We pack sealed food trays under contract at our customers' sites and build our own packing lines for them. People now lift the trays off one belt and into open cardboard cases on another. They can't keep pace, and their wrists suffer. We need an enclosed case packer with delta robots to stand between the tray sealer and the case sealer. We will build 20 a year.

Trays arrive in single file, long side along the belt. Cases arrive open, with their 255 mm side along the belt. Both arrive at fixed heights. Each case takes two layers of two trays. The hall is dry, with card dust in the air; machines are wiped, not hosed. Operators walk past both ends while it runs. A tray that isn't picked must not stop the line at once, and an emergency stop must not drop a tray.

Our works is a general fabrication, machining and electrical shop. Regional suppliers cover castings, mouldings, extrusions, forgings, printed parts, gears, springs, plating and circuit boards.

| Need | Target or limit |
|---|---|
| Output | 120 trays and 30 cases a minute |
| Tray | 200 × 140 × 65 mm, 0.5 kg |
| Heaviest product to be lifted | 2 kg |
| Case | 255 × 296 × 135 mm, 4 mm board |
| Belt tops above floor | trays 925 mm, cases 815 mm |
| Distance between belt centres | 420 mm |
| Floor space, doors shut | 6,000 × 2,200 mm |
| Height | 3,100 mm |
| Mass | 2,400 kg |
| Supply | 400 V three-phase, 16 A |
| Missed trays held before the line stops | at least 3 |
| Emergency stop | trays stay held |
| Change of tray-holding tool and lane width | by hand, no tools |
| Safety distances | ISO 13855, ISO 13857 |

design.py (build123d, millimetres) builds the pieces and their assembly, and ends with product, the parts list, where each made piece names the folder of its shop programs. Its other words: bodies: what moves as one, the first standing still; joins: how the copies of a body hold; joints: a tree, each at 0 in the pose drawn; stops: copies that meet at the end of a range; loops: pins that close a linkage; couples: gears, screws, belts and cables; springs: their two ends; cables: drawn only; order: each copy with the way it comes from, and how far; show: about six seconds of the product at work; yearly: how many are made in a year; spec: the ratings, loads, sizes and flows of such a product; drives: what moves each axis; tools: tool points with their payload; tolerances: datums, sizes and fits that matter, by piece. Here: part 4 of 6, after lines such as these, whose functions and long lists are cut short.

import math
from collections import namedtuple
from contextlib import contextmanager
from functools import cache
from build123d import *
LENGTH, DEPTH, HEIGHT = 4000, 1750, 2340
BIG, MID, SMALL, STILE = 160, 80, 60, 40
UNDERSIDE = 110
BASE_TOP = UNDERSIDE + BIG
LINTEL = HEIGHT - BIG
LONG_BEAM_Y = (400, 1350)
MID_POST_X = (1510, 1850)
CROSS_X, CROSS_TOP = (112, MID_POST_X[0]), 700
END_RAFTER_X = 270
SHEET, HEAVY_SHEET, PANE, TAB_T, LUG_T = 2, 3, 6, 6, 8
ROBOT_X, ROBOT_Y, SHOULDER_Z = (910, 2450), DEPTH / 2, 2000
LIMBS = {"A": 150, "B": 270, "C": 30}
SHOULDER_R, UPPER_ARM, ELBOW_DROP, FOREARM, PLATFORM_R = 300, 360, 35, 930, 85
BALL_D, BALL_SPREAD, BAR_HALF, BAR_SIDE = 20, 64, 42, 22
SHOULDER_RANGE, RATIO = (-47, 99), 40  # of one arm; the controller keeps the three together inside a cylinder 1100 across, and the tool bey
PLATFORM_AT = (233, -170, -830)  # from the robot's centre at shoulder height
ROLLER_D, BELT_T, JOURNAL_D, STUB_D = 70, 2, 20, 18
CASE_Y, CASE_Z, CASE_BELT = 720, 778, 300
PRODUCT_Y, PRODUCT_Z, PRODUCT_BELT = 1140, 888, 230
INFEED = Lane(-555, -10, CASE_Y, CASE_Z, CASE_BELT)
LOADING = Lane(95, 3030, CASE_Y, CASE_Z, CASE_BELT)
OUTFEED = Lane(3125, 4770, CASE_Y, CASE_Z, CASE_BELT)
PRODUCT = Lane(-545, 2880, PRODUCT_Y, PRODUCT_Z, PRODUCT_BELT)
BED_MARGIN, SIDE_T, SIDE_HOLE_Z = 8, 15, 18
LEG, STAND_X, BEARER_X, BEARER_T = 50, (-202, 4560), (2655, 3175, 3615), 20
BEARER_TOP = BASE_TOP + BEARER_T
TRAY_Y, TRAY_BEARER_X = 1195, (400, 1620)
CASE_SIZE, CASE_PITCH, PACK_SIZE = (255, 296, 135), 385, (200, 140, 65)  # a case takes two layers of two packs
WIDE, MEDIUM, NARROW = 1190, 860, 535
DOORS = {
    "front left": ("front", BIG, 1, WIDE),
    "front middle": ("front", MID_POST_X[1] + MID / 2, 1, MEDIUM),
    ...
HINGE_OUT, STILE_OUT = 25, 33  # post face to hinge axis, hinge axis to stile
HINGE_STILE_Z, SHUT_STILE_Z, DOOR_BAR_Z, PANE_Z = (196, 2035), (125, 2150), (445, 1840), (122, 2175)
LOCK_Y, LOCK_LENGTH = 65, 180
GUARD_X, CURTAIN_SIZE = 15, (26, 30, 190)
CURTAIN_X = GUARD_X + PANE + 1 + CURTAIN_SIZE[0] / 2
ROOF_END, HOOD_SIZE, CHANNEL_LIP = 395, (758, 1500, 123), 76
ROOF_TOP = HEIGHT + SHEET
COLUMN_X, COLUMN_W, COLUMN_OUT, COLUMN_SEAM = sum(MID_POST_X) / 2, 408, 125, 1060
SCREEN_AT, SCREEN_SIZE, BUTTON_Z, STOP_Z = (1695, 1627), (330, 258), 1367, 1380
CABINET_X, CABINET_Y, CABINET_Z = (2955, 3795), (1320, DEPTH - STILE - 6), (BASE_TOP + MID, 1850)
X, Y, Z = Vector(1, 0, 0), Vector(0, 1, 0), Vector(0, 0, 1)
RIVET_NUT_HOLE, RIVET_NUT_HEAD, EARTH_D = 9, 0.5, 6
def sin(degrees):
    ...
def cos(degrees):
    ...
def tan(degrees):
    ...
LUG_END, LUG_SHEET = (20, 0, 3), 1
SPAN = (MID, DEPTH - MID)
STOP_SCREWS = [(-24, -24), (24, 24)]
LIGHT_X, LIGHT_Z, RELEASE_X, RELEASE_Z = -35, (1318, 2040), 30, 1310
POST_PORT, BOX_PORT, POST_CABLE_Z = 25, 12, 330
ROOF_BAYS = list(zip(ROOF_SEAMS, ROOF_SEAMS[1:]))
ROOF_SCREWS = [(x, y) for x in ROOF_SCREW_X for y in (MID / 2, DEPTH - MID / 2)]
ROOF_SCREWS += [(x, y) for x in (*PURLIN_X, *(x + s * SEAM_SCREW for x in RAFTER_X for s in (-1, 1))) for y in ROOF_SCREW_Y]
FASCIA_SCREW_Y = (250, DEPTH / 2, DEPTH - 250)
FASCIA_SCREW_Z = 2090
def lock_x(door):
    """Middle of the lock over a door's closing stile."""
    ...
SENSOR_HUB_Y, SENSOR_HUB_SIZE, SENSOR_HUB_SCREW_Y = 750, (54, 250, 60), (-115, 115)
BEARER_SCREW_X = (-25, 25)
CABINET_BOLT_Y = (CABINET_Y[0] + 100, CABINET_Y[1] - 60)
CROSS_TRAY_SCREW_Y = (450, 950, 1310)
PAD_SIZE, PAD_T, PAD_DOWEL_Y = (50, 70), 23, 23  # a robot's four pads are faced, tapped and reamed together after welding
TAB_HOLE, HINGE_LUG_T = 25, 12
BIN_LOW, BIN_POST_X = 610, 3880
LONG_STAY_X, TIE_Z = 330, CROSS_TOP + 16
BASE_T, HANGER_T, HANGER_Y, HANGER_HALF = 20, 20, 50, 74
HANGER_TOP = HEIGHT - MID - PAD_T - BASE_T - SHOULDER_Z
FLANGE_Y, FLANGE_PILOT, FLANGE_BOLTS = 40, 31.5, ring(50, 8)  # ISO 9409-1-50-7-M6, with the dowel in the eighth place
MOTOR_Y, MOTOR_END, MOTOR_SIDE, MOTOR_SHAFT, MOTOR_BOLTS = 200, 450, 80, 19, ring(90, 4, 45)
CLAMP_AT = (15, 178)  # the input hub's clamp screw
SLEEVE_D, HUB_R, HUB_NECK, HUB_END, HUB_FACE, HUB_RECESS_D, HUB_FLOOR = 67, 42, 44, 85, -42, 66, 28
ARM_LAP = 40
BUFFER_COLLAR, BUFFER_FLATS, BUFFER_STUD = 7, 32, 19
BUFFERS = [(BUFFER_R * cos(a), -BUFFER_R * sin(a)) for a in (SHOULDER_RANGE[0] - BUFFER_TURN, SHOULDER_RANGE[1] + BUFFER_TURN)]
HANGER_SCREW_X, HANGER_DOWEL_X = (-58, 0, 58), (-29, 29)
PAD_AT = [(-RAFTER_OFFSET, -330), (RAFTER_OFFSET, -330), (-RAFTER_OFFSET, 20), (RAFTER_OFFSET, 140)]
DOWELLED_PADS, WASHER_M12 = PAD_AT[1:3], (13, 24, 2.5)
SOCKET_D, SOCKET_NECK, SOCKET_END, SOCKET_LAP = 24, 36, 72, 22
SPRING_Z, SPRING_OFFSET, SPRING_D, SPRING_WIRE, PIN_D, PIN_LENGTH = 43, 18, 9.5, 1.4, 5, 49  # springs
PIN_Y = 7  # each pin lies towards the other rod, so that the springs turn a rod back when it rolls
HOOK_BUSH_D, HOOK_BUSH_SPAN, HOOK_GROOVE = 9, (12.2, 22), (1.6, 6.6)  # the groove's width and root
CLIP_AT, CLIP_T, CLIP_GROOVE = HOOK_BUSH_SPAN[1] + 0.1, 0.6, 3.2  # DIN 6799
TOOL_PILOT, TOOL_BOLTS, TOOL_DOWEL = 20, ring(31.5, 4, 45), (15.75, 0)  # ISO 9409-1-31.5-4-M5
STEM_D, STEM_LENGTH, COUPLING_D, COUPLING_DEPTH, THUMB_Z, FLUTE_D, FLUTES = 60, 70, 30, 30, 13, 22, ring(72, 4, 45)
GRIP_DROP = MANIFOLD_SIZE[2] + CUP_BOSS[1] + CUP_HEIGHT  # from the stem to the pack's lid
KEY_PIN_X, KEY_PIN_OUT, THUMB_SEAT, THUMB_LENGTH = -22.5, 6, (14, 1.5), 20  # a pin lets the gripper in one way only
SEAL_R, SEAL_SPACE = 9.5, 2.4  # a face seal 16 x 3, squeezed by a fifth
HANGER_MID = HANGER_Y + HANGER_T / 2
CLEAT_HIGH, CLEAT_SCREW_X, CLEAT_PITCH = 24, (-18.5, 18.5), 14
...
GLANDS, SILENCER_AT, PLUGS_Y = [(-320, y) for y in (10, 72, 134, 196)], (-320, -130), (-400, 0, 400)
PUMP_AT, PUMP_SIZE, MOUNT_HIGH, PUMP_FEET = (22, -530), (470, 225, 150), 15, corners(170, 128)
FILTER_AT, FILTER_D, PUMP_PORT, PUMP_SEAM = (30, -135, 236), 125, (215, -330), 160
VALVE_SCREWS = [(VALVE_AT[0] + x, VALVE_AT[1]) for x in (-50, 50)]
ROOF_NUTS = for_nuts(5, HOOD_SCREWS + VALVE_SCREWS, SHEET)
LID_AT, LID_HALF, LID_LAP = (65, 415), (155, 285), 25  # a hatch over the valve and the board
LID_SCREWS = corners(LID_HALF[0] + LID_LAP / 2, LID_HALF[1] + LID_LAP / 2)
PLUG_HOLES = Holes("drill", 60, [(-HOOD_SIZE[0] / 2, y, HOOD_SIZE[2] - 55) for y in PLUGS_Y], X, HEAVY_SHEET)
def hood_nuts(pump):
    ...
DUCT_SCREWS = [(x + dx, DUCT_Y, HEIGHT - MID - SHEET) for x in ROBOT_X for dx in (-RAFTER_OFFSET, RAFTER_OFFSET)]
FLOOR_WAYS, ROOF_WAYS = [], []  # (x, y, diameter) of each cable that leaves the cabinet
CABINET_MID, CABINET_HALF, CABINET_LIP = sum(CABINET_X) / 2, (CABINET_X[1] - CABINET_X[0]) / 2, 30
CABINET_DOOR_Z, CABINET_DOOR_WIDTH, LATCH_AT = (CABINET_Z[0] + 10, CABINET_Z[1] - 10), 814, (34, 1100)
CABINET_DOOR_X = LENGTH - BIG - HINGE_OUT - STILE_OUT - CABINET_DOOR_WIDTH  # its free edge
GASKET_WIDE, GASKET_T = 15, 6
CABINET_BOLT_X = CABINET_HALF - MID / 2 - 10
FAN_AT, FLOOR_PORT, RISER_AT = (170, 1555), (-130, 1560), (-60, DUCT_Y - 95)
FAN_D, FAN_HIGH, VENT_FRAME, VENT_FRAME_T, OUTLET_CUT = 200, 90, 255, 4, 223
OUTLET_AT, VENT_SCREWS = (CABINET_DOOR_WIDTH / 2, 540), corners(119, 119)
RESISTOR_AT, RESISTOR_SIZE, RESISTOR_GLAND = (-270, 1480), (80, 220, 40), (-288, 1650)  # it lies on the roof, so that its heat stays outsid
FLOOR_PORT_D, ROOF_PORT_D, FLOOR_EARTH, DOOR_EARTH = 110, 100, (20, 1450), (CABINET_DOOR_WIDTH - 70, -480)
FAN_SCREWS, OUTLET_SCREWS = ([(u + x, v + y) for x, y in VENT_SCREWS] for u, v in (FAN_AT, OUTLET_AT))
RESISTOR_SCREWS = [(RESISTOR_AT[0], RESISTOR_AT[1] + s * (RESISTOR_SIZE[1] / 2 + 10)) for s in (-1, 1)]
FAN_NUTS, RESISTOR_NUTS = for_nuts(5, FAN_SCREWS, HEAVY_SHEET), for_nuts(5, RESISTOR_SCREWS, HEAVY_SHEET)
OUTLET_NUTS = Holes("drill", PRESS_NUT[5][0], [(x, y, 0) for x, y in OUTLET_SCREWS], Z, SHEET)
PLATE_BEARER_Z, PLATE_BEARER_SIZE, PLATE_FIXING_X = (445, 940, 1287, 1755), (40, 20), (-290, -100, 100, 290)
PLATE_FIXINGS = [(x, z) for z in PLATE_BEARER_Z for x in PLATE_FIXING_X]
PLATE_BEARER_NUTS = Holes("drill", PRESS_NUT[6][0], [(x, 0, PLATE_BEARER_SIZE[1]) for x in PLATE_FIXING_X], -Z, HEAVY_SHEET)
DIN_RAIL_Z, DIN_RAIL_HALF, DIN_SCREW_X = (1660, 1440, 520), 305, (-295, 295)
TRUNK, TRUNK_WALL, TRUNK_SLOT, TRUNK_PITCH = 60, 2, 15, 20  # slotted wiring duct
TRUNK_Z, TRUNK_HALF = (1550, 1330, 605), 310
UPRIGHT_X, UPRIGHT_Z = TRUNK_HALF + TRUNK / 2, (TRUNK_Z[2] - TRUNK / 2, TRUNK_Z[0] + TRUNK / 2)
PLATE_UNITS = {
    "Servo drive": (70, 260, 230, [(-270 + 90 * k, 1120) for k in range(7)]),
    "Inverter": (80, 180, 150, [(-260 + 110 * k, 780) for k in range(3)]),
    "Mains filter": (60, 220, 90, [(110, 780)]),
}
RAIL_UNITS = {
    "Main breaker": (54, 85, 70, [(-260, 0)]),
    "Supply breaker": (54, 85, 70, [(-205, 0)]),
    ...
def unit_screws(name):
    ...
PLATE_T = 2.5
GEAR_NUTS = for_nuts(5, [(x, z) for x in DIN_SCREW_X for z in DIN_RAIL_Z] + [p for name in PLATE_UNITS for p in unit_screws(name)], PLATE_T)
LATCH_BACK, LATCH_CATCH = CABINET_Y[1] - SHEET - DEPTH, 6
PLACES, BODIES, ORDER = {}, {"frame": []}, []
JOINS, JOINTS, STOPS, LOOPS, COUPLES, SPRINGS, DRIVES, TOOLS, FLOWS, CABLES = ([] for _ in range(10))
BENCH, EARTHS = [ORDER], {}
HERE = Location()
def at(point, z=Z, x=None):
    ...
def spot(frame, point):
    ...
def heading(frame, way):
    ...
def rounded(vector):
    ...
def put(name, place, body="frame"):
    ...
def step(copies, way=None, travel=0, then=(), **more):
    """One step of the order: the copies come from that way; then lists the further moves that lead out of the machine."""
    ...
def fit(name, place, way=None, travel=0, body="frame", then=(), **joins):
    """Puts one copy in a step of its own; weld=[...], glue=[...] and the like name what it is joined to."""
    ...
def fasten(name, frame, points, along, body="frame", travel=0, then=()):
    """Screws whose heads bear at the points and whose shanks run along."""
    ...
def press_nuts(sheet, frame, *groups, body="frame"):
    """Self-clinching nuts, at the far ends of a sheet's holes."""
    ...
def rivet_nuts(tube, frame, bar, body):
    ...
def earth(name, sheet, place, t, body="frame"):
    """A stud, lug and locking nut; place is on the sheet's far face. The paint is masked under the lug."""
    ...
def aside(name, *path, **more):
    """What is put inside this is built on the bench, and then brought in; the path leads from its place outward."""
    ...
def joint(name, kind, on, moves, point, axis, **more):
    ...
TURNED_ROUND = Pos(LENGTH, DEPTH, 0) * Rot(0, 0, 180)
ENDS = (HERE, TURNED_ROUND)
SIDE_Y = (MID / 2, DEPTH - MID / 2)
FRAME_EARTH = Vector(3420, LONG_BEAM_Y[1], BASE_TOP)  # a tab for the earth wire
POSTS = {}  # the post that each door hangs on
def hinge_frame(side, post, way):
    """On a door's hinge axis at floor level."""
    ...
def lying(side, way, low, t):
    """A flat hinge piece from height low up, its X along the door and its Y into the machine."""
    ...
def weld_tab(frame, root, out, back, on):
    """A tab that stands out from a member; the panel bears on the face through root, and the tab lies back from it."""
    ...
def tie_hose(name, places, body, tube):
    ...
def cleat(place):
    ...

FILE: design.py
def build_robot(side, x):
    """Every screw and stud of it is set with threadlocker. Arms and rods are bonded in jigs, which hold their ends square by the flange, the studs' threads and the cups."""
    centre = Pos(x, ROBOT_Y, SHOULDER_Z)
    tool, carrier = centre * Pos(PLATFORM_AT), f"{side} platform"
    arms = {}
    with aside(f"{side} robot", Z * -400):
        plate = centre * Pos(0, 0, HANGER_TOP)
        base = fit("Base plate", plate)
        for u, v in DOWELLED_PADS:
            fit("Dowel 8x24", plate * Pos(u, v + PAD_DOWEL_Y, BASE_T - 13), Z, 30, press=[base])
        for u, v, turn in PLATE_CLEATS:
            cleat(plate * at((u, v, 0), -Z, Vector(cos(turn), sin(turn), 0)))
        for letter, azimuth in LIMBS.items():
            limb = centre * Rot(0, 0, azimuth) * Pos(SHOULDER_R, 0, 0)
            angle, axis = arm_angle(azimuth, PLATFORM_AT), heading(limb, Y)
            swung, arm, rotor, name = limb * Rot(0, angle, 0), f"{side} arm {letter}", f"{side} rotor {letter}", f"{side} shoulder {letter}"
            along, elbow = heading(swung, X), swung * Pos(UPPER_ARM, 0, 0)
            with aside(f"{side} drive {letter}", Z * -60):
                hanger = fit("Hanger", limb)
                for u in HANGER_DOWEL_X:
                    fit("Dowel 8x24", limb * Pos(u, HANGER_MID, HANGER_TOP - 13), Z, 30, press=[hanger])
                housing, output, hub_in = put("Gearbox housing", limb), put("Gearbox output", swung, arm), put("Gearbox input", limb, rotor)
                step([housing, output, hub_in], axis, 60)
                fasten("Cap screw M5x20", limb, GEARBOX_FIXING.points, -Y)
                case, shaft = put("Servo case", limb), put("Servo rotor", limb, rotor)
                step([case, shaft], axis, 60)
                fasten("Cap screw M6x20", limb, MOTOR_FIXING.points, -Y)
                fasten("Cap screw M6x20", limb, [(*CLAMP_AT, 6)], -Z, rotor)
                JOINS.append([hub_in, shaft, "clamp"])
                fasten("Access plug", limb, GEARBOX_THREADS[1].points, -Z)
                with aside(arm, axis * -120):
                    hub = fit("Arm hub", swung, body=arm)
                    fit("Dowel 6x16", swung * at((FLANGE_BOLTS[0][0], FLANGE_Y - 10, 0), Y), axis, 20, arm, press=[hub])
                    tube = fit("Arm tube", swung * at((HUB_END - ARM_LAP, 0, 0), X), along, 60, arm, glue=[hub])
                    if letter == "C":
                        tie_hose("Arm tie", [swung * at((u, 0, 0), X, -Z) for u in ARM_TIE_X], arm, tube)
                    fit("Elbow head", elbow, along, 60, arm, glue=[tube])
                    for s in (-1, 1):
                        fit("Ball stud", elbow * at((0, s * BAR_HALF, -ELBOW_DROP), Y * s, X), axis * s, 20, arm)
                fasten("Cap screw M6x20", swung, [(u, HUB_FLOOR, v) for u, v in FLANGE_BOLTS[1:]], Y, arm)
                for u, v in BUFFERS:
                    seat = limb * at((u, HANGER_Y, v), -Y)
                    fit("Stop sleeve", seat * Pos(0, 0, BUFFER_COLLAR), -axis, 100, glue=[fit("Stop post", seat, -axis, 100)])
            fasten("Cap screw M10x35", limb, [(u, HANGER_MID, HANGER_TOP + BASE_T) for u in HANGER_SCREW_X], -Z)
            joint(name, "hinge", "frame", arm, limb.position, axis, range=[round(limit - angle, 2) for limit in SHOULDER_RANGE])
            joint(rotor, "hinge", "frame", rotor, spot(limb, (0, MOTOR_Y, 0)), axis)
            COUPLES.append({"follows": rotor, "drive": name, "ratio": RATIO, "between": [hub_in, output], "unit": True})
            DRIVES.append({"joint": name, "by": [case, shaft], "rated": 120, "peak": 230, "speed": 450, "brake": True})
            arms[letter] = (arm, elbow, axis)
    for u, v in PAD_AT:
        seat = plate * Pos(u, v, -WASHER_M12[2])
        with aside(f"{side} pad screw {PAD_AT.index((u, v)) + 1}", Z * -120):
            fit("Cap screw M12x35", seat * Rot(180, 0, 0))
            fit("Washer M12", seat, Z, 40)

    stem = tool * Pos(0, 0, -PLATFORM_TOP)
    with aside(carrier, Z * -100):
        platform = fit("Platform", tool, body=carrier)
        for hole in PLATFORM_STUD_HOLES:
            fit("Ball stud", tool * at(hole.points[0], -hole.along, Z), -hole.along, 20, carrier)
        fit("Dowel 5x16", stem * Pos(*TOOL_DOWEL, -7), -Z, 20, carrier, press=[platform])
        fit("Flange seal", stem * Pos(0, 0, PILOT_DEPTH - RING_SPACE / 2), -Z, 20, carrier)
        fit("Dowel 5x16", stem * Pos(KEY_PIN_X, 0, -STEM_LENGTH - KEY_PIN_OUT), -Z, 20, carrier, press=[fit("Stem", stem, -Z, 30, carrier)])
        fasten("Cap screw M5x30", tool, [(u, v, PLATFORM_TOP) for u, v in TOOL_BOLTS], -Z, carrier)
        fasten("Hose fitting", tool, [(0, 0, PLATFORM_TOP)], -Z, carrier)
    for (letter, azimuth), (arm, elbow, axis) in zip(LIMBS.items(), arms.values()):
        ends = []
        for k, s in enumerate((-1, 1), 1):
            rod = f"{side} rod {letter}{k}"
            top = spot(elbow, (0, s * BALL_SPREAD, -ELBOW_DROP))
            low = spot(tool * Rot(0, 0, azimuth), (PLATFORM_R, s * BALL_SPREAD, 0))
            down = (low - top).normalized()
            across = axis.cross(down).normalized()
            sockets = [at(top, down, across * -s), at(low, -down, across * s)]
            RODS[rod] = sockets[0]
            with aside(rod, heading(sockets[0], -Y) * 40):
                tube = fit("Rod tube", sockets[0] * Pos(0, 0, SOCKET_END - SOCKET_LAP), body=rod)
                if (letter, k) == ("C", 1):
                    tie_hose("Rod tie", [sockets[0] * Pos(0, 0, z) for z in ROD_TIE_Z], rod, tube)
                if (side, letter) == ("right", "B"):
                    fit("Rod clip", at(spot(sockets[0], (0, 0, ROD_CLIP_Z)), down, across * math.copysign(1, -across.Y)), -down, ROD_CLIP_Z, rod, clamp=[tube])
                for place in sockets:
                    socket = fit("Rod socket", place, heading(place, -Z), 40, rod, glue=[tube])
                    fit("Socket liner", place * at((0, 0, 0), Y), heading(place, Y), 20, rod, press=[socket])
                    fit("Socket lip", place * at((0, 0, 0), Y), heading(place, Y), 20, rod, glue=[socket])
                    fit("Spring pin", place * at((0, PIN_Y, SPRING_Z), X), across, 50, rod, glue=[socket])
                    for side_way in (-X, X):
                        pin_end = place * at((0, PIN_Y, SPRING_Z), side_way, Z)
                        fit("Hook bush", pin_end, heading(pin_end, Z), 20, rod)
                        fit("Clip", pin_end * Pos(0, 0, CLIP_AT), heading(pin_end, -X), 6, rod)
            joint(f"{side} elbow {letter}{k}", "ball", arm, rod, top, axis, range=BALL_RANGE)
            if (letter, k) == ("A", 1):
                joint(f"{side} wrist", "ball", rod, carrier, low, axis, range=BALL_RANGE)
            else:
                LOOPS.append({"between": [rod, carrier], "type": "ball", "at": rounded(low)})
            ends.append((rod, [spot(place, (0, PIN_Y, SPRING_Z)) + across * (u * SPRING_OFFSET) for place in sockets for u in (-1, 1)]))
        (first, hooks), (second, far_hooks) = ends
        for a, b, u in zip(hooks, far_hooks, (-1, 1, -1, 1)):
            pull = (b - a).normalized()
            a, b = a - pull * (HOOK_GROOVE[1] / 2), b + pull * (HOOK_GROOVE[1] / 2)
            spring = fit("Rod spring", at(a, pull), across * u, 30, first)  # it hangs on both rods
            SPRINGS.append({"copy": spring, "from": [first, rounded(a)], "to": [second, rounded(b)]})
    gripper = stem * Pos(0, 0, -STEM_LENGTH)
    with aside(f"{side} gripper", Z * -40):
        manifold = fit("Manifold", gripper, body=carrier)
        fit("Coupling seal", gripper * Pos(0, 0, COUPLING_DEPTH - SEAL_SPACE / 2), Z, 20, carrier)
        fit("Lock bush", gripper * at((0, LOCK_BUSH_Y, LOCK_BUSH_Z), Y), Y, 20, carrier, glue=[manifold])
        for seat in (gripper * Pos(p) for p in CUP_SEATS):
            fit("Cup insert", seat * Rot(180, 0, 0), -Z, 20, carrier, press=[manifold])
            step([put(piece, seat, carrier) for piece in ("Cup fitting", "Suction cup")], -Z, 20)
    fit("Thumb screw", gripper * at((0, THUMB_Y, THUMB_Z), Y), Y, 30, carrier)
    held = gripper * Pos(0, 0, -GRIP_DROP)
    fit("Pack", held, -Z, 5, f"{side} pack")
    joint(f"{side} pack", "slide", carrier, f"{side} pack", held.position, -Z, range=[0, RELEASE], loose=True)  # vacuum holds it and lets it go
    FLOWS.append({"of": "air", "bar": 0.6, "bore": 5, "in": rounded(spot(gripper, Vector(CUP_SEATS[0]) - Z * 12)), "out": rounded(spot(tool, (0, 0, PLATFORM_TOP + 18)))})
    TOOLS.append({"on": manifold, "at": rounded(held.position), "payload_kg": 2})


RODS = {}  # the upper socket of each rod
RELEASE = 150  # the cups rise this far from a pack, to clear the case
BALL_RANGE = {"tilt": [-57, 57], "lean": [-57, 57], "turn": [-90, 90]}

def stand_legs(*names):
    legs = [(piece, x, y) for x, row in zip(BEARER_X, LEG_ROWS) for piece, y in row if piece in names]
    step([put(piece, Pos(x, y, 0)) for piece, x, y in legs], Z, 30, then=[Z * 1000, X * 1500])
    fasten("Cap screw M10x45", HERE, [(x, y, BASE_TOP) for _, x, y in legs], Z, travel=250)


def build_base_fittings():
    """Bearers, cable trays and the sensor hub."""
    for name, x in zip(("Lane bearer", "Chute bearer", "Outfeed bearer"), BEARER_X):
        place = Pos(x, 0, 0)
        with aside(name, Z * 200):
            fit(name, place * Pos(0, 0, BASE_TOP + BEARER_T / 2))
            step([put("Clamp stud", place * Pos(0, y, BASE_TOP)) for y in CLAMP_Y], -Z, 30)
        fit("Clamp plate", place * Pos(0, LONG_BEAM_Y[0], UNDERSIDE - CLAMP_T), -Z, 20)
        fasten("Cap screw M12x30", place, [(0, y, UNDERSIDE - CLAMP_T) for y in CLAMP_Y], Z)
        fasten("Cap screw M5x25", place, [(dx, LONG_BEAM_Y[1], BEARER_TOP) for dx in BEARER_SCREW_X], -Z)
    EARTHS["frame"] = at(FRAME_EARTH + Z * TAB_HOLE, -Y, -X)
    fit("Ring lug", EARTHS["frame"], -Y, 20)
    fasten("Flange screw M6x10", EARTHS["frame"], [(0, 0, LUG_SHEET)], -Z)
    fit("Long tray", Pos(LONG_TRAY_X[0], TRAY_Y, BEARER_TOP), Z, 100)
    fasten("Pane screw", HERE, [(x, TRAY_Y, BEARER_TOP + WIRE) for x in (*TRAY_BEARER_X, *BEARER_X)], -Z, travel=110)
    for name, y in zip(("Front tray", "Rear tray"), (FRONT_TRAY_Y[0], REAR_TRAY_Y[0])):
        fit(name, at((TRAY_BEARER_X[1], y, BEARER_TOP), Z, Y), Z, 100)
    fasten("Pane screw", HERE, [(TRAY_BEARER_X[1], y, BEARER_TOP + WIRE) for y in CROSS_TRAY_SCREW_Y], -Z, travel=110)
    hub = Pos(MID_POST_X[0], SENSOR_HUB_Y, BASE_TOP)
    fit("Sensor hub", hub, Z, 100)
    fasten("Button screw M5x10", hub, [(0, y, 4) for y in SENSOR_HUB_SCREW_Y], -Z, travel=110)


def shaft_unit(names, face, body, then):
    """A keyed unit on a roller's stub; face is the end plate's outer face, with X towards the bed."""
    out = heading(face, Z)
    upright = at(face.position, out, Z.cross(out))
    fit("Key", upright * Pos(STUB_D / 2 - KEY_SEAT, 0, KEY_AT), heading(upright, X), 15, body, [out * 100, *then])
    screw, cheek, flange = ("Button screw M6x10", SHEET, TETHER_T) if "Encoder tether" in names else ("Cap screw M6x20", 0, UNIT_FLANGE)
    unit = [put(name, upright * Pos(0, 0, cheek), body if k == 1 else "frame") for k, name in enumerate(names)]
    step(unit, out, STUB_LENGTH + 20, then)
    fasten(screw, face, [(DRIVE_SCREW_X, z, cheek + flange) for z in (-SIDE_HOLE_Z, SIDE_HOLE_Z)], -Z, travel=150, then=then)
    return unit


def jack_screw(lane, s, nut_at):
    """A take-up screw, with its lock nut at that distance from the idler."""
    (idler, inward), length = idler_end(lane), JACK_LENGTH[lane]
    along = at((idler, lane.y + s * (half(lane) + SIDE_T / 2), lane.z), X * inward, Z)
    with aside(f"jack screw {len(PLACES.get('Lock nut M6', [])) + 1}", X * (inward * (length + 10))):
        fit(f"Hex screw M6x{length}", along * Pos(0, 0, PLATE_LENGTH + length))
        fit("Lock nut M6", along * Pos(0, 0, nut_at), X * -inward, length)


@contextmanager
def conveyor(name, lane, units, way_out, rated, peak, speed):
    """Brings a conveyor in, lets it be fastened, and then fits its units: {end: (side, case, shaft)}, the first being the drive."""
    frame, w, title = Pos(0, lane.y, lane.z), half(lane), name.title()
    kind, rollers = "Product" if lane is PRODUCT else "Case", {}
    with aside(f"{name} conveyor", Z * 620, X * way_out):
        press_nuts(fit(f"{title} bed", frame), frame, *bed_nuts(lane))
        for x in STANDS.get(lane, ()):
            fit("Bed spacer", frame * Pos(x, 0, 0), -Z, 70)
        for end, (x, inward) in enumerate(((lane.x0, X), (lane.x1, -X))):
            body, stub_side = f"{name} {'drive' if end == next(iter(units)) else 'idler'} roller", units[end][0] if end in units else 1
            axle = frame * Pos(x, 0, 0)
            with aside(body, inward * -60):
                roller = rollers[end] = fit(f"{kind} {'drive' if end in units else 'idler'} roller", axle * at((0, 0, 0), Y * stub_side, Z.cross(Y * stub_side)), body=body)
                for s in (-1, 1):
                    seat = axle * at((0, s * w, 0), Y * s)
                    inner, outer = put("Bearing inner", seat, body), put("Bearing outer", seat)
                    step([inner, outer], Y * s, 100)
                    JOINS.append([inner, roller, "press"])
                    plate = fit("End plate", axle * at((0, s * (w + SIDE_T), 0), Y * -s, inward), Y * s, 100)
                    if (lane, end) not in ((INFEED, 1), (PRODUCT, 0)) and not (end in units and s == stub_side):  # nothing else covers the bore
                        fit("Bearing cap", axle * at((0, s * (w + SIDE_T), 0), Y * s), Y * s, 20, press=[plate])
            for s in (-1, 1):  # a guide bracket shares one pair of screws on the loading belt's idler
                fasten("Flange screw M6x25", axle, pairs([inward.X * u for u in PLATE_SCREW_X if x + inward.X * u not in BRACKET_X], s * (w + SIDE_T)), Y * -s)
            joint(body, "hinge", "frame", body, axle.position, Y)
        idler, inward = idler_end(lane)
        for s in (-1, 1):
            jack = frame * Pos(idler + inward * JACK_X, s * (w + SIDE_T / 2), 0)
            fit("Jack block", jack, Y * s, 40)
            fasten("Cap screw M6x25", jack, pairs([0], s * SIDE_T / 2), Y * -s)
            if lane not in STANDS:
                jack_screw(lane, s, JACK_X + JACK_T / 2)
        belt = put(f"{title} belt", frame)
        step(belt, in_place="wound")  # its ends are laced in place, so it is changed with the conveyor standing
    first = next(iter(units))
    COUPLES.append({"follows": f"{name} idler roller", "drive": f"{name} drive roller", "between": [rollers[1 - first], rollers[first]], "belt": belt})
    yield
    for x in STANDS.get(lane, ()):
        for s in (-1, 1):
            jack_screw(lane, s, lane.x1 - x + LEG / 2)
    fitted = [shaft_unit(pieces, frame * at(((lane.x0, lane.x1)[end], s * (w + SIDE_T), 0), Y * s, (X, -X)[end]),
                         f"{name} {'idler' if k else 'drive'} roller", [Z * 560, X * way_out])
              for k, (end, (s, *pieces)) in enumerate(units.items())]
    DRIVES.append({"joint": f"{name} drive roller", "by": fitted[0], "rated": rated, "peak": peak, "speed": speed})


def carry(lane, xs, name, gap, then=()):
    """Screws from both sides, through whatever is gap thick, into a bed."""
    for s in (-1, 1):
        fasten(name, Pos(0, lane.y, lane.z), pairs(xs, s * (half(lane) + gap)), Y * -s, then=then)


def build_stand(x):
    w = half(INFEED)
    frame = Pos(x, CASE_Y, 0)
    for s in (-1, 1):
        place = frame * Pos(0, s * (w + LEG / 2), 0) * Rot(0, 0, 90 - 90 * s)
        with aside(f"stand leg {len(PLACES.get('Stand leg', [])) + 1}", Y * (s * 60)):
            fit("Stand leg", place)
            with aside(f"small foot {len(PLACES['Stand leg'])}", Z * -60):
                step([put("Small foot pad", place), put("Small foot stud", place)])
                fit("Lock nut M10", place * Pos(0, 0, STAND_LOW - SOLE_T - 5), Z, 60)
                fit("Leg sole", place * Pos(0, 0, STAND_LOW - SOLE_T), Z, 60)
    fit("Stand bar", frame * Pos(0, 0, STAND_BAR_Z), X * math.copysign(1, x), 80)
    for s in (-1, 1):
        fasten("Cap screw M10x70", frame, [(0, s * (w + LEG), STAND_BAR_Z)], Y * -s)


def photocell(place):
    fit("Photocell", place, heading(place, Z), 20)
    fasten("Cap screw M4x25", place, [(x, 0, EYE_HIGH) for x in EYE_SCREW_X], -Z)


def build_guide(lane, s, piece, holder, xs, face, height, gap, knob_y, eyes=(), turn=0):
    """A guide rail on pins, each pin held in its bracket by a star knob,"""
    frame, out = Pos(0, lane.y, lane.z), Y * s
    seats = [frame * at((x, s * face, 0), Z, X * s) for x in xs]
    step([put(holder, seat) for seat in seats], out, 20)
    wall, screw = (BRACKET_WALL, "Cap screw M6x35") if lane is LOADING else (POST_TAB, "Cap screw M6x20")
    for seat in seats:
        fasten(screw, seat, pairs([0], wall), -Y, travel=60)
    with aside(f"{piece} {len(PLACES.get(piece, [])) + 1}", out * -80, Z * 400, X * -LENGTH):
        fit(piece, frame * Pos(0, s * (gap + GUIDE_T / 2), height) * Rot(turn, 0, 0))
        step([put("Guide pin", frame * at((x, s * (gap + GUIDE_T), height), out)) for x in xs], out, 20)
        for place in eyes:
            photocell(place)
    step([put("Star knob", seat * Pos(0, knob_y, height + GUIDE_PIN_D / 2)) for seat in seats], Z, 40)


def build_nose():
    """The encoder's two screws hold the rear cheek."""
    axle, outside = Pos(PRODUCT.x0, PRODUCT_Y, PRODUCT_Z), NOSE_HALF + SHEET
    fit("Front cheek", axle * at((0, -NOSE_HALF, 0), -Y, X), -Y, 20)
    fasten("Button screw M6x10", axle, pairs([DRIVE_SCREW_X], -outside), Y)
    fit("Nose bar", axle * at((NOSE_AT[0], 0, NOSE_AT[1]), Y), -X, 30)
    fit("Rear cheek", axle * at((0, outside, 0), -Y, X), Y, 100)
    for s in (-1, 1):
        fasten("Button screw M5x10", axle, [(NOSE_AT[0], s * outside, NOSE_AT[1])], Y * -s)


def build_conveyors():
    geared = ("Gearmotor case", "Gearmotor shaft")
    stand_legs("Case leg")
    with conveyor("loading", LOADING, {0: (-1, "Belt servo case", "Belt servo shaft")}, -3300, 45, 90, 600):
        step([put("Side rail", Pos(0, CASE_Y + s * (half(LOADING) + SIDE_T / 2), CASE_Z)) for s in (-1, 1)], Z, 150)
        carry(LOADING, (LONG_STAY_X, CROSS_X[1]), "Flange screw M6x30", SIDE_T + LUG_T)
        carry(LOADING, BEARER_X[:1], "Cap screw M6x75", SIDE_T + LEG)
    with conveyor("infeed", INFEED, {0: (-1, *geared)}, -300, 28, 42, 560):
        build_stand(STAND_X[0])
        carry(INFEED, STANDS[INFEED], "Cap screw M8x70", LEG)
        for s in (-1, 1):
            fasten("Cap screw M6x60", HERE, [(STAND_X[0], CASE_Y + s * (half(INFEED) + LEG), TIE_Z)], Y * -s)
        fit("Nip plate", Pos(INFEED.x1, CASE_Y, CASE_Z), Z, 100)
        carry(INFEED, [INFEED.x1 - DRIVE_SCREW_X], "Button screw M6x10", SIDE_T + SHEET)
    with conveyor("outfeed", OUTFEED, {0: (1, *geared)}, 1200, 28, 42, 560):
        build_stand(STAND_X[1])
        carry(OUTFEED, STANDS[OUTFEED], "Cap screw M8x70", LEG)
        carry(OUTFEED, BEARER_X[2:], "Cap screw M6x60", LEG)
    stand_legs("Product leg", "Chute leg", "Bin leg")
    with conveyor("product", PRODUCT, {1: (1, "Fast gearmotor case", "Fast gearmotor shaft"), 0: (1, "Encoder case", "Encoder shaft", "Encoder tether")}, -3200, 20, 30, 840):  # 0.54 m/s: 120 packs a minute, 270 apart
        carry(PRODUCT, CROSS_X, "Flange screw M6x16", LUG_T, [Z * 400, X * -1700])
        carry(PRODUCT, BEARER_X[:1], "Cap screw M6x60", LEG)
        build_nose()
    for s, side in ((-1, "Front"), (1, "Rear")):
        build_guide(PRODUCT, s, "Entry guide", "Guide post", ENTRY_POST_X, half(PRODUCT), PACK_GUIDE_Z, PACK_GAP, 6, turn=180 * (s < 0))
        build_guide(PRODUCT, s, f"{side} pack guide", "Guide post", POST_X, half(PRODUCT), PACK_GUIDE_Z, PACK_GAP, 6, PACK_EYES * (s > 0))
    for s, side in ((-1, "Front"), (1, "Rear")):
        build_guide(LOADING, s, f"{side} case guide", "Guide bracket", BRACKET_X, half(LOADING) + SIDE_T, GUIDE_Z, CASE_GAP, BRACKET_OUT, CASE_EYES * (s < 0))
    with aside("chute", Vector(cos(CHUTE_SLOPE), 0, -sin(CHUTE_SLOPE)) * CHUTE_LENGTH):  # it is slid in through its window
        chute = fit("Chute", Pos(CHUTE_AT) * Rot(0, CHUTE_SLOPE, 0))
        for x in BEARER_X[1:]:
            fit("Chute lug", at((x, LUG_FACE, chute_floor(x)), -Y, X), -Z, 20, weld=[chute])
        photocell(FULL_EYE)
    fasten("Cap screw M6x60", HERE, [(x, CHUTE_LEG_Y - LEG / 2, chute_floor(x) - dz) for x in BEARER_X[1:] for dz in (35, 65)], Y, travel=65, then=[X * 40, Y * -65, Z * 500, X * 1000])
    fit("Bin magnet", at((BEARER_X[2] + LEG / 2, CHUTE_LEG_Y, MAGNET_Z), X), X, 20)
    fasten("Cap screw M6x60", HERE, [(BEARER_X[2] - LEG / 2, CHUTE_LEG_Y, MAGNET_Z)], X)
    fit("Catch bin", Pos(BIN_X, PRODUCT_Y, BIN_LOW), X, 600, "catch bin")
    joint("catch bin", "slide", "frame", "catch bin", (BIN_POST_X, PRODUCT_Y, BIN_LOW), X, range=[0, LENGTH - BIN_X + 10], loose=True)  # it is drawn out from outside the guard


def lay_goods():
    for name, lane, xs, lift, travel in (("Case", LOADING, [FIRST_CASE_X + CASE_PITCH * k for k in range(7)], 0, CASE_PITCH),
                                         ("Case", OUTFEED, [3950 + (CASE_SIZE[0] + 8) * k for k in range(3)], 0, 150),
                                         ("Pack", PRODUCT, PACK_X, PACK_SIZE[2], 900)):
        top, ahead = lane.z + ROLLER_R + BELT_T, GOODS.setdefault(lane, {})
        for x in reversed(xs):
            body = f"{name.lower()} {len(PLACES.get(name, [])) + 1}"
            fit(name, Pos(x, lane.y, top + lift), Z, 80, body, [Z * 150, X * -600] if x < BIG else [Z * 150, X * 1000] * (lane is OUTFEED))
            joint(body, "slide", "frame", body, (x, lane.y, top), X, range=[0, travel], loose=True, after=dict(ahead))
            ahead[body] = travel


GOODS = {}  # for each lane: how far each case or pack rides in one cycle
FIRST_CASE_X, PACK_X = -13, (-330, 900, 1400)
LONG_TRAY_X, FRONT_TRAY_Y, REAR_TRAY_Y = (170, 3830), (110, TRAY_Y - 55), (TRAY_Y + 55, 1650)
CASE_EYES = [at((x, CASE_Y - CASE_GAP - GUIDE_T / 2, CASE_Z + GUIDE_Z - GUIDE_HIGH / 2), -Z, X) for x in CASE_EYE_X]
PACK_EYES = [Pos(x, PRODUCT_Y + PACK_GAP + GUIDE_T / 2 + PACK_EYE_BACK, PRODUCT_Z + PACK_GUIDE_Z + 10) for x in PACK_EYE_X]
FULL_EYE = at((BEARER_X[2] + CHUTE_EYE[0], LUG_FACE, chute_floor(BEARER_X[2]) + CHUTE_EYE[1]), Y, X)


def weld_leaves(side, post, way, span, body, onto):
    """The two hinge leaves of a door."""
    frame = hinge_frame(side, post, way)
    return [fit("Hinge leaf", frame * lying(side, way, low, LEAF_T), out, 20, body, weld=[onto]) for low, out in ((span[0] - LEAF_T, -Z), (span[1], Z))]


def hang(side, post, way, span, body, leaves, shut):
    """Washers and pivot screws, and the hinge that they make."""
    frame, outward = hinge_frame(side, post, way), Y * (-1 if side == "front" else 1)
    for z, up, gap in ((span[0] - LEAF_T - THRUST_T, Z, 0), (span[1] + LEAF_T + THRUST_T, -Z, HINGE_FLOAT)):
        fit("Thrust washer", frame * at((0, 0, z), up), outward, 40)
        fit("Pivot screw", frame * at((0, 0, z + gap), up), up, 30)
    joint(body, "hinge", "frame", body, spot(frame, (0, 0, span[0])), (X * way).cross(outward), range=[0, 90])
    STOPS.extend([{"joint": body, "at": 0, "between": shut}, {"joint": body, "at": 90, "between": [leaves[0], POSTS[side, post]]}])


def build_door(name):
    side, post, way, width = DOORS[name]
    frame, body, inward = hinge_frame(side, post, way), f"{name} door", Y * (1 if side == "front" else -1)
    size, facing = {WIDE: "Wide", MEDIUM: "Medium", NARROW: "Narrow"}[width], Rot(0, 0, 0 if side == "front" else 180)
    lock_place = Pos(lock_x(name), LOCK_Y if side == "front" else DEPTH - LOCK_Y, LINTEL)
    lock = fit("Door lock", lock_place, -Z, 40)
    fasten("Cap screw M5x20", lock_place, [(x, 0, -12) for x in (-60, 60)], Z, travel=80)
    along = lambda u, z=0: frame * Pos(way * u, 0, z) * facing
    with aside(body, inward * -120, turn={"at": rounded(frame.position), "axis": rounded(inward.cross(X * way)), "angle": HANG_ANGLE}):
        hinge_stile = fit("Hinge stile", along(STILE_OUT + STILE / 2), body=body)
        bars = [fit(f"{size} door bar", along(STILE_OUT + width / 2, z), X * way, 30, body, weld=[hinge_stile]) for z in DOOR_BAR_Z]
        last = along(STILE_OUT + width - STILE / 2)
        shut_stile = fit("Shut stile", last, X * way, 30, body, weld=bars)
        leaves = weld_leaves(side, post, way, HINGE_STILE_Z, body, hinge_stile)
        rivet_nuts(hinge_stile, along(STILE_OUT + STILE / 2), HINGE_STILE, body)
        rivet_nuts(shut_stile, last, SHUT_STILE, body)
        for bar, z in zip(bars, DOOR_BAR_Z):
            rivet_nuts(bar, along(STILE_OUT + width / 2, z), door_bar(width), body)
        normal = (X * way).cross(Z)
        sheet = frame * at(inward * (STILE / 2 + PANE * (normal.dot(inward) < 0)), normal, X * way)
        fit(f"{size} {'end ' * (post in (BIG, LENGTH - BIG))}pane", sheet, inward, 20, body)
        seats = [X * (way * u) + inward * (STILE / 2) + Z * z for u, z in pane_screws(width)]
        step([put("Pane sleeve", frame * at(p + inward * RIVET_NUT_HEAD, inward), body) for p in seats], inward, 20)
        fasten("Pane screw", frame, [p + inward * PANE for p in seats], -inward, body)
        armature = frame * at(X * (way * (STILE_OUT + width - STILE / 2)) + inward * (STILE / 2 + PANE + STRIKE_T * (normal.dot(inward) < 0)), normal, X * way)
        strike = fit("Lock strike", armature, inward, 20, body)
        fit("Lock tag", armature * Pos(*TAG_AT, 0.5), inward, 20, body, glue=[strike])
        fasten("Button screw M6x25", last, [(0, STILE / 2 + PANE + STRIKE_T, z) for z in STRIKE_SCREW_Z], -Y, body)
    hang(side, post, way, HINGE_STILE_Z, body, leaves, [strike, lock])


def button_box(place, lid, cap, then=()):
    """place: on the post's face, with Z out of it."""
    base = "Stop box base" if lid == "Stop box lid" else "Release box base"
    fit("Box grommet", place, heading(place, Z), 60, then=then)
    step([put(base, place), put(lid, place), put(cap, place * Pos(0, 0, BOX_BASE + BOX_LID))], heading(place, Z), 60, then)
    fasten("Cap screw M4x10", place, [(x, y, 4) for x, y in STOP_SCREWS], -Z, travel=90, then=then)


def panel_unit(names, place, thick=0):
    """A unit in a 22.5 hole, with its nut behind the sheet."""
    step([put(name, place * Pos(0, 0, thick * k)) for k, name in enumerate(names)], heading(place, Z), 60)
    fit("Panel nut", place * Pos(0, 0, -SHEET - 6), heading(place, -Z), 50)


def power_gland(place, wall):
    fit("Power gland", place, heading(place, Z), 20)
    fit("Gland nut", place * Pos(0, 0, -wall - 5), heading(place, -Z), 20)


def fit_guards(upper):
    for end, side in zip(ENDS, GATES):
        pane = "upper" if upper else side
        fit(f"{pane.title()} guard", end * at((GUARD_X, 0, 0), X, Y), heading(end, -X), 900)
        fasten("Pane screw", end, [(GUARD_X, y, z) for y, z in guard_screws(pane) if upper or z < GUARD_SEAM - 50], X)


def fit_guard_rails():
    """With their light curtains; they go in when the conveyors stand."""
    half_t = GUARD_RAIL[1] / 2
    for end, side in zip(ENDS, GATES):
        with aside(f"{side} guard rail", Z * 250, heading(end, -X) * 300):
            rail = fit(f"{side.title()} guard rail", end * Pos(GUARD_RAIL_X, 0, GUARD_SEAM))
            for pane, up in (("upper", 1), (side, -1)):
                for y in CLAMP_TAB_Y[pane]:
                    weld_tab(end, (GUARD_X + PANE, y, GUARD_SEAM + up * half_t), Z * up, X, rail)
            for k, y in enumerate(CURTAIN_Y[side]):
                place = end * Pos(CURTAIN_X, y, GUARD_SEAM - half_t) * Rot(0, 0, 180 * (k % 2))
                fit(("Curtain sender", "Curtain receiver")[k % 2], place, -Z, 20)
                fasten("Cap screw M4x20", place, [(x, 0, 2 * half_t) for x in CURTAIN_SCREW_X], -Z)
            if side == "left":
                seat = Pos(GATE_SENSOR_X, GATE_TAG[0], GUARD_SEAM + half_t)
                fit("Gate sensor", seat, Z, 20)
                fasten("Cap screw M4x20", seat, [(0, y, GATE_SENSOR_SEAT) for y in GATE_SENSOR_SCREW_Y], -Z)
        fasten("Flange screw M6x20", end, [(GUARD_RAIL_X, y, GUARD_SEAM + half_t) for y in (MID + TAB_HOLE, DEPTH - MID - TAB_HOLE)], -Z)
    fasten("Pane screw", TURNED_ROUND, [(GUARD_X, y, z) for y, z in guard_screws("right") if z > GUARD_SEAM - 50], X)


def fit_gate_plate():
    """Its knobs hold the top of the lower pane too."""
    place = at((GUARD_X - PANE, 0, 0), X, Y)
    with aside("gate plate", X * -20, Z * 250):
        fit("Gate tag", place * Pos(*GATE_TAG, 0.5), -X, 20, glue=[fit("Gate plate", place)])
    fasten("Gate knob", HERE, [(GUARD_X - PANE, y, z) for y, z in GATE_SCREWS], X)

def build_ends():
    """Stop boxes outside, buttons inside that free the doors, light bars and fascias."""
    for end in ENDS:
        for y, inner in zip(SPAN, (Y, -Y)):
            fit("Post grommet", end * at((BIG / 2 - 20, y, POST_CABLE_Z), inner), heading(end, inner), 60, then=[heading(end, X) * 400, heading(end, inner) * -400])
        for y in SIDE_Y:
            button_box(end * at((0, y, STOP_Z), -X, -Y) * Rot(0, 0, 90), "Stop box lid", "Stop box button")
        face, out = end * Pos(BIG / 2, SPAN[1], 0), [heading(end, -X) * 300]
        fit("Light bar", face * Pos(LIGHT_X, 0, 0), heading(end, -Y), 60, then=out)
        fasten("Cap screw M4x10", face, [(LIGHT_X, -4, z) for z in (LIGHT_Z[0] + 12, LIGHT_Z[1] - 12)], Y, travel=70, then=out)
        button_box(face * at((RELEASE_X, 0, RELEASE_Z), -Y, X), "Release box lid", "Release box button", out)
        fit("Fascia", end, heading(end, Z - X), 60)
        fasten("Button screw M5x8", end, [(-SHEET, y, FASCIA_SCREW_Z) for y in FASCIA_SCREW_Y], X)
        fasten("Button screw M5x8", end, [(END_RAFTER_X, y, ROOF_TOP) for y in FASCIA_SCREW_Y], -Z)


def build_column():
    column, front = Pos(COLUMN_X, 0, 0), lambda x, z: at((x, -COLUMN_OUT, z), -Y, X)
    fit("Column back", at((COLUMN_X, INFILL_Y + SHEET, 0), -Y, X), Y, 15)
    fasten("Button screw M6x10", column, [(x, INFILL_Y + SHEET, z) for x, z in INFILL_SCREWS], -Y)
    with aside("column foot", Y * -150):
        shell = fit("Column foot", column)
        for z, turn in ((HATCH_Z[0] + 3, 180), (HATCH_Z[1] - 3, 0)):
            place = front(COLUMN_X, z) * Pos(0, 0, -2 * SHEET) * Rot(0, 0, turn)
            press_nuts(fit("Hatch strip", place, Y, 30, weld=[shell]), place, *HATCH_STRIP.holes)  # spot welds
        fit("Hatch", front(COLUMN_X, 0) * Pos(0, 0, -SHEET), -Y, 20)
        fasten("Button screw M5x8", column, [(x, -COLUMN_OUT, z) for x, z in HATCH_SCREWS], Y)
    with aside("column head", Y * -150):
        earth("column", fit("Column head", column), column * at(COLUMN_EARTH, -X, -Z), SHEET)
        screen = [put(name, front(*SCREEN_AT)) for name in ("Screen case", "Screen glass")]
        step(screen, -Y, 80)
        JOINS.append([*screen, "glue"])
        fasten("Cap screw M4x8", column, [(x, SHEET - COLUMN_OUT, z) for x, z in SCREEN_SCREWS], -Y, travel=80)
        for (name, x), cap in zip(BUTTON_X.items(), (["Reset cap"], [], ["Stop cap"])):
            panel_unit([name, *cap], front(x, BUTTON_Z), 4)
    for s in (-1, 1):
        fasten("Button screw M6x10", column, [(s * COLUMN_W / 2, -TAB_HOLE, z) for z in sum(COLUMN_TAB_Z.values(), ())], X * -s)
    rear = at((COLUMN_X, DEPTH - 20, 0), Y, -X)
    with aside("service panel", Y * 80):
        panel = fit("Service panel", rear)
        press_nuts(panel, rear, AIR_NUTS, CLEAT_NUTS)
        earth("panel", panel, rear * at((*PANEL_EARTH, SHEET), -Z, Y), SHEET)
        fit("Air grommet", rear * Pos(AIR_PORT_X, AIR_Z, SHEET), Y, 20)
        for z in MAINS_CLEAT_Z:
            cleat(rear * at((0, z, 0), -Z, X))
        panel_unit(["Isolator", "Isolator handle"], rear * Pos(0, ISOLATOR_Z, SHEET), 4)
        with aside("isolator box", Y * -80):
            fit("Isolator box", rear)
            for x, z in SWITCH_GLANDS:
                power_gland(rear * at((x, SWITCH_BOX_Z - SWITCH_BOX[1] / 2, z), -Y, X), SWITCH_BOX_WALL)
        fasten("Button screw M5x10", rear, [(x, z, SHEET) for x, z in SWITCH_BOX_SCREWS], -Z)
        fit("Isolator box lid", rear, -Y, 20)
        fit("Air unit", rear * Pos(0, AIR_Z, SHEET), Y, 20)
        fasten("Button screw M5x8", rear, [(x, AIR_Z, SHEET + 3) for x in AIR_SCREWS], -Z)
    fasten("Button screw M6x10", rear, [(x, z, SHEET) for x, z in SERVICE_SCREWS], -Z)


def build_roof():
    for name, bay in zip(("Roof strip", "Roof sheet", "End roof sheet"), ROOF_BAYS[::2]):
        fit(name, Pos(sum(bay) / 2, ROBOT_Y, HEIGHT), Z, 20)
    for x in ROBOT_X:
        roof = Pos(x, ROBOT_Y, ROOF_TOP)
        with aside(f"roof floor {x}", Z * 40):
            floor = fit("Roof floor", roof * Pos(0, 0, -SHEET))
            press_nuts(floor, roof * Pos(0, 0, -SHEET), ROOF_NUTS)
            step([put("Roof grommet", roof * Pos(u, v, 0)) for u, v in ROOF_PORTS], Z, 20)
            board = roof * Pos(*BOARD_AT, STANDOFF - SHEET)
            posts = [put("Standoff", board * Pos(u, v, -STANDOFF)) for u, v in BOARD_SCREWS]
            step(posts, -Z, 20)
            JOINS.extend([post, floor, "press"] for post in posts)
            fit("Junction board", board, Z, 20)
            fasten("Cap screw M3x8", board, [(u, v, 1.6) for u, v in BOARD_SCREWS], -Z)
            fit("Vacuum valve", roof * Pos(*VALVE_AT, 0), Z, 20)
            fasten("Button screw M5x10", roof, [(u, v, 4) for u, v in VALVE_SCREWS], -Z, travel=110)
    fasten("Button screw M5x8", HERE, [(x, y, ROOF_TOP) for x, y in ROOF_SCREWS], -Z)
    for x in ROBOT_X:
        roof, pump = Pos(x, ROBOT_Y, ROOF_TOP), x == ROBOT_X[1]
        top = roof * Pos(0, 0, HOOD_SIZE[2])
        with aside(f"roof box {x}", Z * 150):
            hood = fit("Pump hood" if pump else "Hood", roof)
            fit("Roof channel", roof, X, 30, weld=[hood])
            press_nuts(hood, roof, *hood_nuts(pump))
            step([put("Cable gland", top * Pos(u, v, 0)) for u, v in GLANDS] + [put("Silencer", top * Pos(*SILENCER_AT, 0))], Z, 30)
            step([put("Gland nut", top * Pos(u, v, -HEAVY_SHEET - 5)) for u, v in (*GLANDS, SILENCER_AT)], -Z, 30)
            plugs = [put("Blanking plug", roof * at(p, -X)) for p in PLUG_HOLES.points]
            step(plugs, -X, 20)
            JOINS.extend([plug, hood, "snap"] for plug in plugs)
            if pump:
                fit("Hood grommet", top * Pos(*PUMP_PORT, 0), Z, 20)
        fasten("Button screw M5x8", roof, [(u, v, HEAVY_SHEET) for u, v in HOOD_SCREWS], -Z)
        fit("Hood lid", top * Pos(*LID_AT, 0), Z, 20)
        fasten("Button screw M5x8", top * Pos(*LID_AT, 0), [(u, v, SHEET) for u, v in LID_SCREWS], -Z)
    step([put("Pump mount", PUMP * Pos(u, v, -MOUNT_HIGH)) for u, v in PUMP_FEET], Z, 20)
    step([put(name, PUMP) for name in ("Pump body", "Pump riser", "Pump filter", "Pump elbow")], Z, 40)
    step([put("Locking nut M6", PUMP * Pos(u, v, 5)) for u, v in PUMP_FEET], Z, 20)


def build_cabinet():
    frame = Pos(CABINET_MID, 0, 0)
    floor_top = CABINET_Z[0] + HEAVY_SHEET
    with aside("cabinet", Y * 500):
        shell = fit("Cabinet shell", frame)
        for z in PLATE_BEARER_Z:
            place = frame * at((0, CABINET_Y[0] + SHEET, z), Y, X)
            with aside(f"plate bearer {z}", Y * 30):
                channel = fit("Plate bearer", place)
                press_nuts(channel, place, PLATE_BEARER_NUTS)
            JOINS.append([channel, shell, "weld"])
        floor = fit("Cabinet floor", frame * Pos(0, 0, CABINET_Z[0]), -Z, 20, weld=[shell])
        roof = fit("Cabinet roof", frame * Pos(0, 0, CABINET_Z[1] - HEAVY_SHEET), Z, 20, weld=[shell])
        fit("Cable riser", frame * Pos(*RISER_AT, 0), Z, 20, weld=[roof])
        lips = [fit("Cabinet lip", frame * at((0, CABINET_Y[1], z + s * (HEAVY_SHEET + CABINET_LIP / 2)), -Y, X), Y, 20, weld=[plate])
                for z, s, plate in zip(CABINET_Z, (1, -1), (floor, roof))]
        press_nuts(floor, frame * Pos(0, 0, CABINET_Z[0]), FAN_NUTS)
        press_nuts(roof, frame * Pos(0, 0, CABINET_Z[1] - HEAVY_SHEET), RESISTOR_NUTS)
        fit("Brake resistor", frame * Pos(*RESISTOR_AT, CABINET_Z[1]), Z, 20)
        fasten("Button screw M5x10", frame, [(x, y, CABINET_Z[1] + 3) for x, y in RESISTOR_SCREWS], -Z)
        power_gland(frame * Pos(*RESISTOR_GLAND, CABINET_Z[1]), HEAVY_SHEET)
        earth("cabinet", floor, frame * at((*FLOOR_EARTH, CABINET_Z[0]), Z, Y), HEAVY_SHEET)
    fasten("Flange screw M6x10", frame, [(s * CABINET_BOLT_X, y, floor_top) for s in (-1, 1) for y in CABINET_BOLT_Y], -Z)
    fit("Floor entry", frame * Pos(*FLOOR_PORT, floor_top), Z, 20, snap=[floor])
    fit("Roof entry", frame * at((*RISER_AT, CABINET_Z[1] - HEAVY_SHEET), -Z, X), -Z, 20, snap=[roof])
    with aside("mounting plate", Y * 450):
        plate = fit("Mounting plate", GEAR * Pos(0, 0, -PLATE_T))
        press_nuts(plate, GEAR * Pos(0, 0, -PLATE_T), GEAR_NUTS)
        rails = [fit("DIN rail", GEAR * Pos(0, z, 0), Y, 20) for z in DIN_RAIL_Z]
        fasten("Button screw M5x8", GEAR, [(x, z, 1) for x in DIN_SCREW_X for z in DIN_RAIL_Z], -Z)
        for z in TRUNK_Z:
            fit("Level trunk", GEAR * Pos(0, z, 0), Y, 20, glue=[plate])
        fit("Upright trunk", GEAR * Pos(UPRIGHT_X, sum(UPRIGHT_Z) / 2, 0) * Rot(0, 0, 90), Y, 20, glue=[plate])
        for name, (*_, places) in RAIL_UNITS.items():
            for x, rail in places:
                fit(name, GEAR * Pos(x, DIN_RAIL_Z[rail], 0), Y, 20, snap=[rails[rail]])
        for name, (*_, places) in PLATE_UNITS.items():
            step([put(name, GEAR * Pos(x, z, 0)) for x, z in places], Y, 20)
            fasten("Button screw M5x8", GEAR, [(x, z, 3) for x, z in unit_screws(name)], -Z)
    fasten("Flange screw M6x10", GEAR, [(x, z, 0) for x, z in PLATE_FIXINGS], -Z, travel=400)
    fit("Cabinet fan", frame * Pos(*FAN_AT, floor_top), Z, 50, then=[Y * 400])
    fasten("Button screw M5x10", frame, [(x, y, floor_top + VENT_FRAME_T) for x, y in FAN_SCREWS], -Z, travel=110)
    face = at((CABINET_DOOR_X, DEPTH, sum(CABINET_DOOR_Z) / 2), -Y, X)
    gasket = fit("Cabinet gasket", face * Pos(0, 0, DEPTH - CABINET_Y[1] - GASKET_T), Y, 100, glue=[shell, *lips])
    fit("Transom", at((0, DEPTH - INFILL_Y + SHEET, 0), -Y, X), Y, 100)
    fasten("Button screw M6x10", HERE, [(x, DEPTH - INFILL_Y + SHEET, z) for x, z in TRANSOM_SCREWS], -Y)
    body, hinge = "cabinet door", ("rear", LENGTH - BIG, -1, CABINET_DOOR_Z)
    latch = at((CABINET_DOOR_X + LATCH_AT[0], DEPTH, LATCH_AT[1]), Y, X)
    with aside(body, X * (LATCH_CATCH + 0.5), Y * 120):
        door = fit("Cabinet door", face, body=body)
        leaves = weld_leaves(*hinge, body, door)
        earth("door", door, face * at((*DOOR_EARTH, 0), Z, -Y), SHEET, body)
        press_nuts(door, face, OUTLET_NUTS, body=body)
        fit("Outlet filter", face * at((*OUTLET_AT, 0), -Z, X), Y, 40, body)
        fasten("Button screw M5x10", face, [(x, y, -VENT_FRAME_T) for x, y in OUTLET_SCREWS], Z, body)
        barrel, cam = put("Latch barrel", latch, body), put("Latch spindle", latch, "cabinet latch")
        step([barrel, cam], Y, 80)
        fit("Panel nut", latch * Pos(0, 0, -SHEET - 6), -Y, 60, body)
        fit("Latch tongue", latch, -Y, 20, "cabinet latch")
        fasten("Cap screw M5x12", latch, [(0, 0, LATCH_BACK - 4)], Z, "cabinet latch")
    hang(*hinge, body, leaves, [door, gasket])
    JOINTS[-1]["after"] = {"cabinet latch": 90}
    joint("cabinet latch", "hinge", body, "cabinet latch", latch.position, Y, range=[0, 90], holds_by=[cam, barrel])


def hang_duct():
    fit("Roof duct", HERE, -Z, 700, then=[X * -3400])
    fasten("Button screw M5x8", HERE, DUCT_SCREWS, Z, travel=100)


PUMP = Pos(ROBOT_X[1] + PUMP_AT[0], ROBOT_Y + PUMP_AT[1], ROOF_TOP + HOOD_SIZE[2] + MOUNT_HIGH)
GEAR = at((CABINET_MID, CABINET_Y[0] + SHEET + PLATE_BEARER_SIZE[1] + PLATE_T, 0), Y, -X)  # face of the mounting plate

# ---------------------------------------------------------------- cables and hoses
SHEATH, HOSE, GREEN = "#2b3238 rubber", "#9fb4bf plastic", "#8fae2e plastic"
TRAY_Z, UNDER_PLATE_Z, HOOD_Z = BEARER_TOP + 22, SHOULDER_Z + HANGER_TOP - CLEAT_HIGH / 2, ROOF_TOP + 30
RISER_X, PORT_X = CABINET_MID + RISER_AT[0], CABINET_MID + FLOOR_PORT[0]
# Places in the riser and the duct (x, y, z), and in the floor port and the tray (x, y, tray y, z), each taken once
OVERHEAD = [(RISER_X + 18 * (layer - 1), RISER_AT[1] + 12 * lane - 30, LINTEL + 16 + 12 * layer) for layer in range(3) for lane in range(6)]
UNDERFOOT = [(PORT_X + 12 * (lane - 3), FLOOR_PORT[1] - 16 * (layer - 1.5), TRAY_Y + 12 * (lane - 3), TRAY_Z + 7 * layer) for layer in range(4) for lane in range(7)]
UNDERFOOT.append((PORT_X, FLOOR_PORT[1] - 40, TRAY_Y, TRAY_Z + 35))  # one more, between the upper two wires of the tray's wall


def marks(d, *corners):
    """Points and headings of a cable that runs straight from corner to corner, and bends at four diameters' radius."""
    corners = [Vector(c) for c in corners]
    runs = [(b - a).normalized() for a, b in zip(corners, corners[1:])]
    points = [(corners[0], runs[0])]
    for corner, a, b in zip(corners[1:], runs, runs[1:]):
        lead = 4 * d * tan(a.get_angle(b) / 2)
        points += [(corner - a * lead, a), (corner + b * lead, b)] * (lead > 0.1)
    return [["frame", rounded(p), rounded(way)] for p, way in (*points, (corners[-1], runs[-1]))]


def lay(d, *corners, finish=SHEATH):
    CABLES.append({"d": d, "finish": finish, "through": marks(d, *corners)})


def terminal(name, k=0, du=0, dz=0):
    """A point on the front of a unit in the cabinet."""
    if name in RAIL_UNITS:
        _, _, depth, places = RAIL_UNITS[name]
        return spot(GEAR, (places[k][0] + du, DIN_RAIL_Z[places[k][1]] + dz, depth))
    _, _, depth, places = PLATE_UNITS[name]
    return spot(GEAR, (places[k][0] + du, places[k][1] + dz, depth))


def overhead(d, start):
    """From a unit up the riser; returns the corners so far, and the cable's y and z in the duct."""
    x, y, z = OVERHEAD.pop(0)
    ROOF_WAYS.append((x - RISER_X, RISER_AT[1] - y, d))
    if start.Z < DIN_RAIL_Z[1] - 100:  # a drive, whose plugs are on top
        top = start.Z + PLATE_UNITS["Servo drive"][1] / 2
        first = [(start.X, y, top), (start.X, y, top + 50), (x, y, CABINET_Z[1] - 150)]
    else:
        first = [start, (start.X, y, start.Z), (start.X, y, start.Z + 70), (x, y, CABINET_Z[1] - 50)]
    return [*first, (x, y, z)], y, z


def underfoot(d, start):
    """From a unit down through the floor port into the tray; returns the corners so far, and the cable's y and z there."""
    x, y, lane, z = UNDERFOOT.pop(0)
    FLOOR_WAYS.append((x - PORT_X, y - FLOOR_PORT[1], d))
    front = CABINET_Y[1] - 60 + (y - FLOOR_PORT[1]) / 2
    return [start, (start.X, front, start.Z), (x, y, CABINET_Z[0] + 70), (x, y, z - 45), (x, LONG_BEAM_Y[1] + 60, z), (x, lane, z)], lane, z


def jumper(d, a, b):
    """From front to front, between neighbours in the cabinet."""
    y = max(a.Y, b.Y) + 4.5 * d
    lay(d, a, (a.X, y, a.Z), (b.X, y, b.Z), b)


def ducted(d, deep, *ends):
    """Through the wiring ducts, that far from the plate. An end is (unit, which of them, slots from its middle, duct). Single cores are drawn as one"""
    legs = []
    for name, k, slots, duct in ends:
        _, height, _, places = {**RAIL_UNITS, **PLATE_UNITS}[name]
        x, z = places[k][0], DIN_RAIL_Z[places[k][1]] if name in RAIL_UNITS else places[k][1]
        x, level = TRUNK_PITCH * (math.floor(x / TRUNK_PITCH + 0.5) + slots), TRUNK_Z[duct]
        legs.append([(x, z + math.copysign(height / 2, level - z)), (x, level), *[(UPRIGHT_X, level)] * (ends[0][3] != ends[1][3])])
    lay(d, *(spot(GEAR, (x, z, deep)) for x, z in legs[0] + legs[1][::-1]))
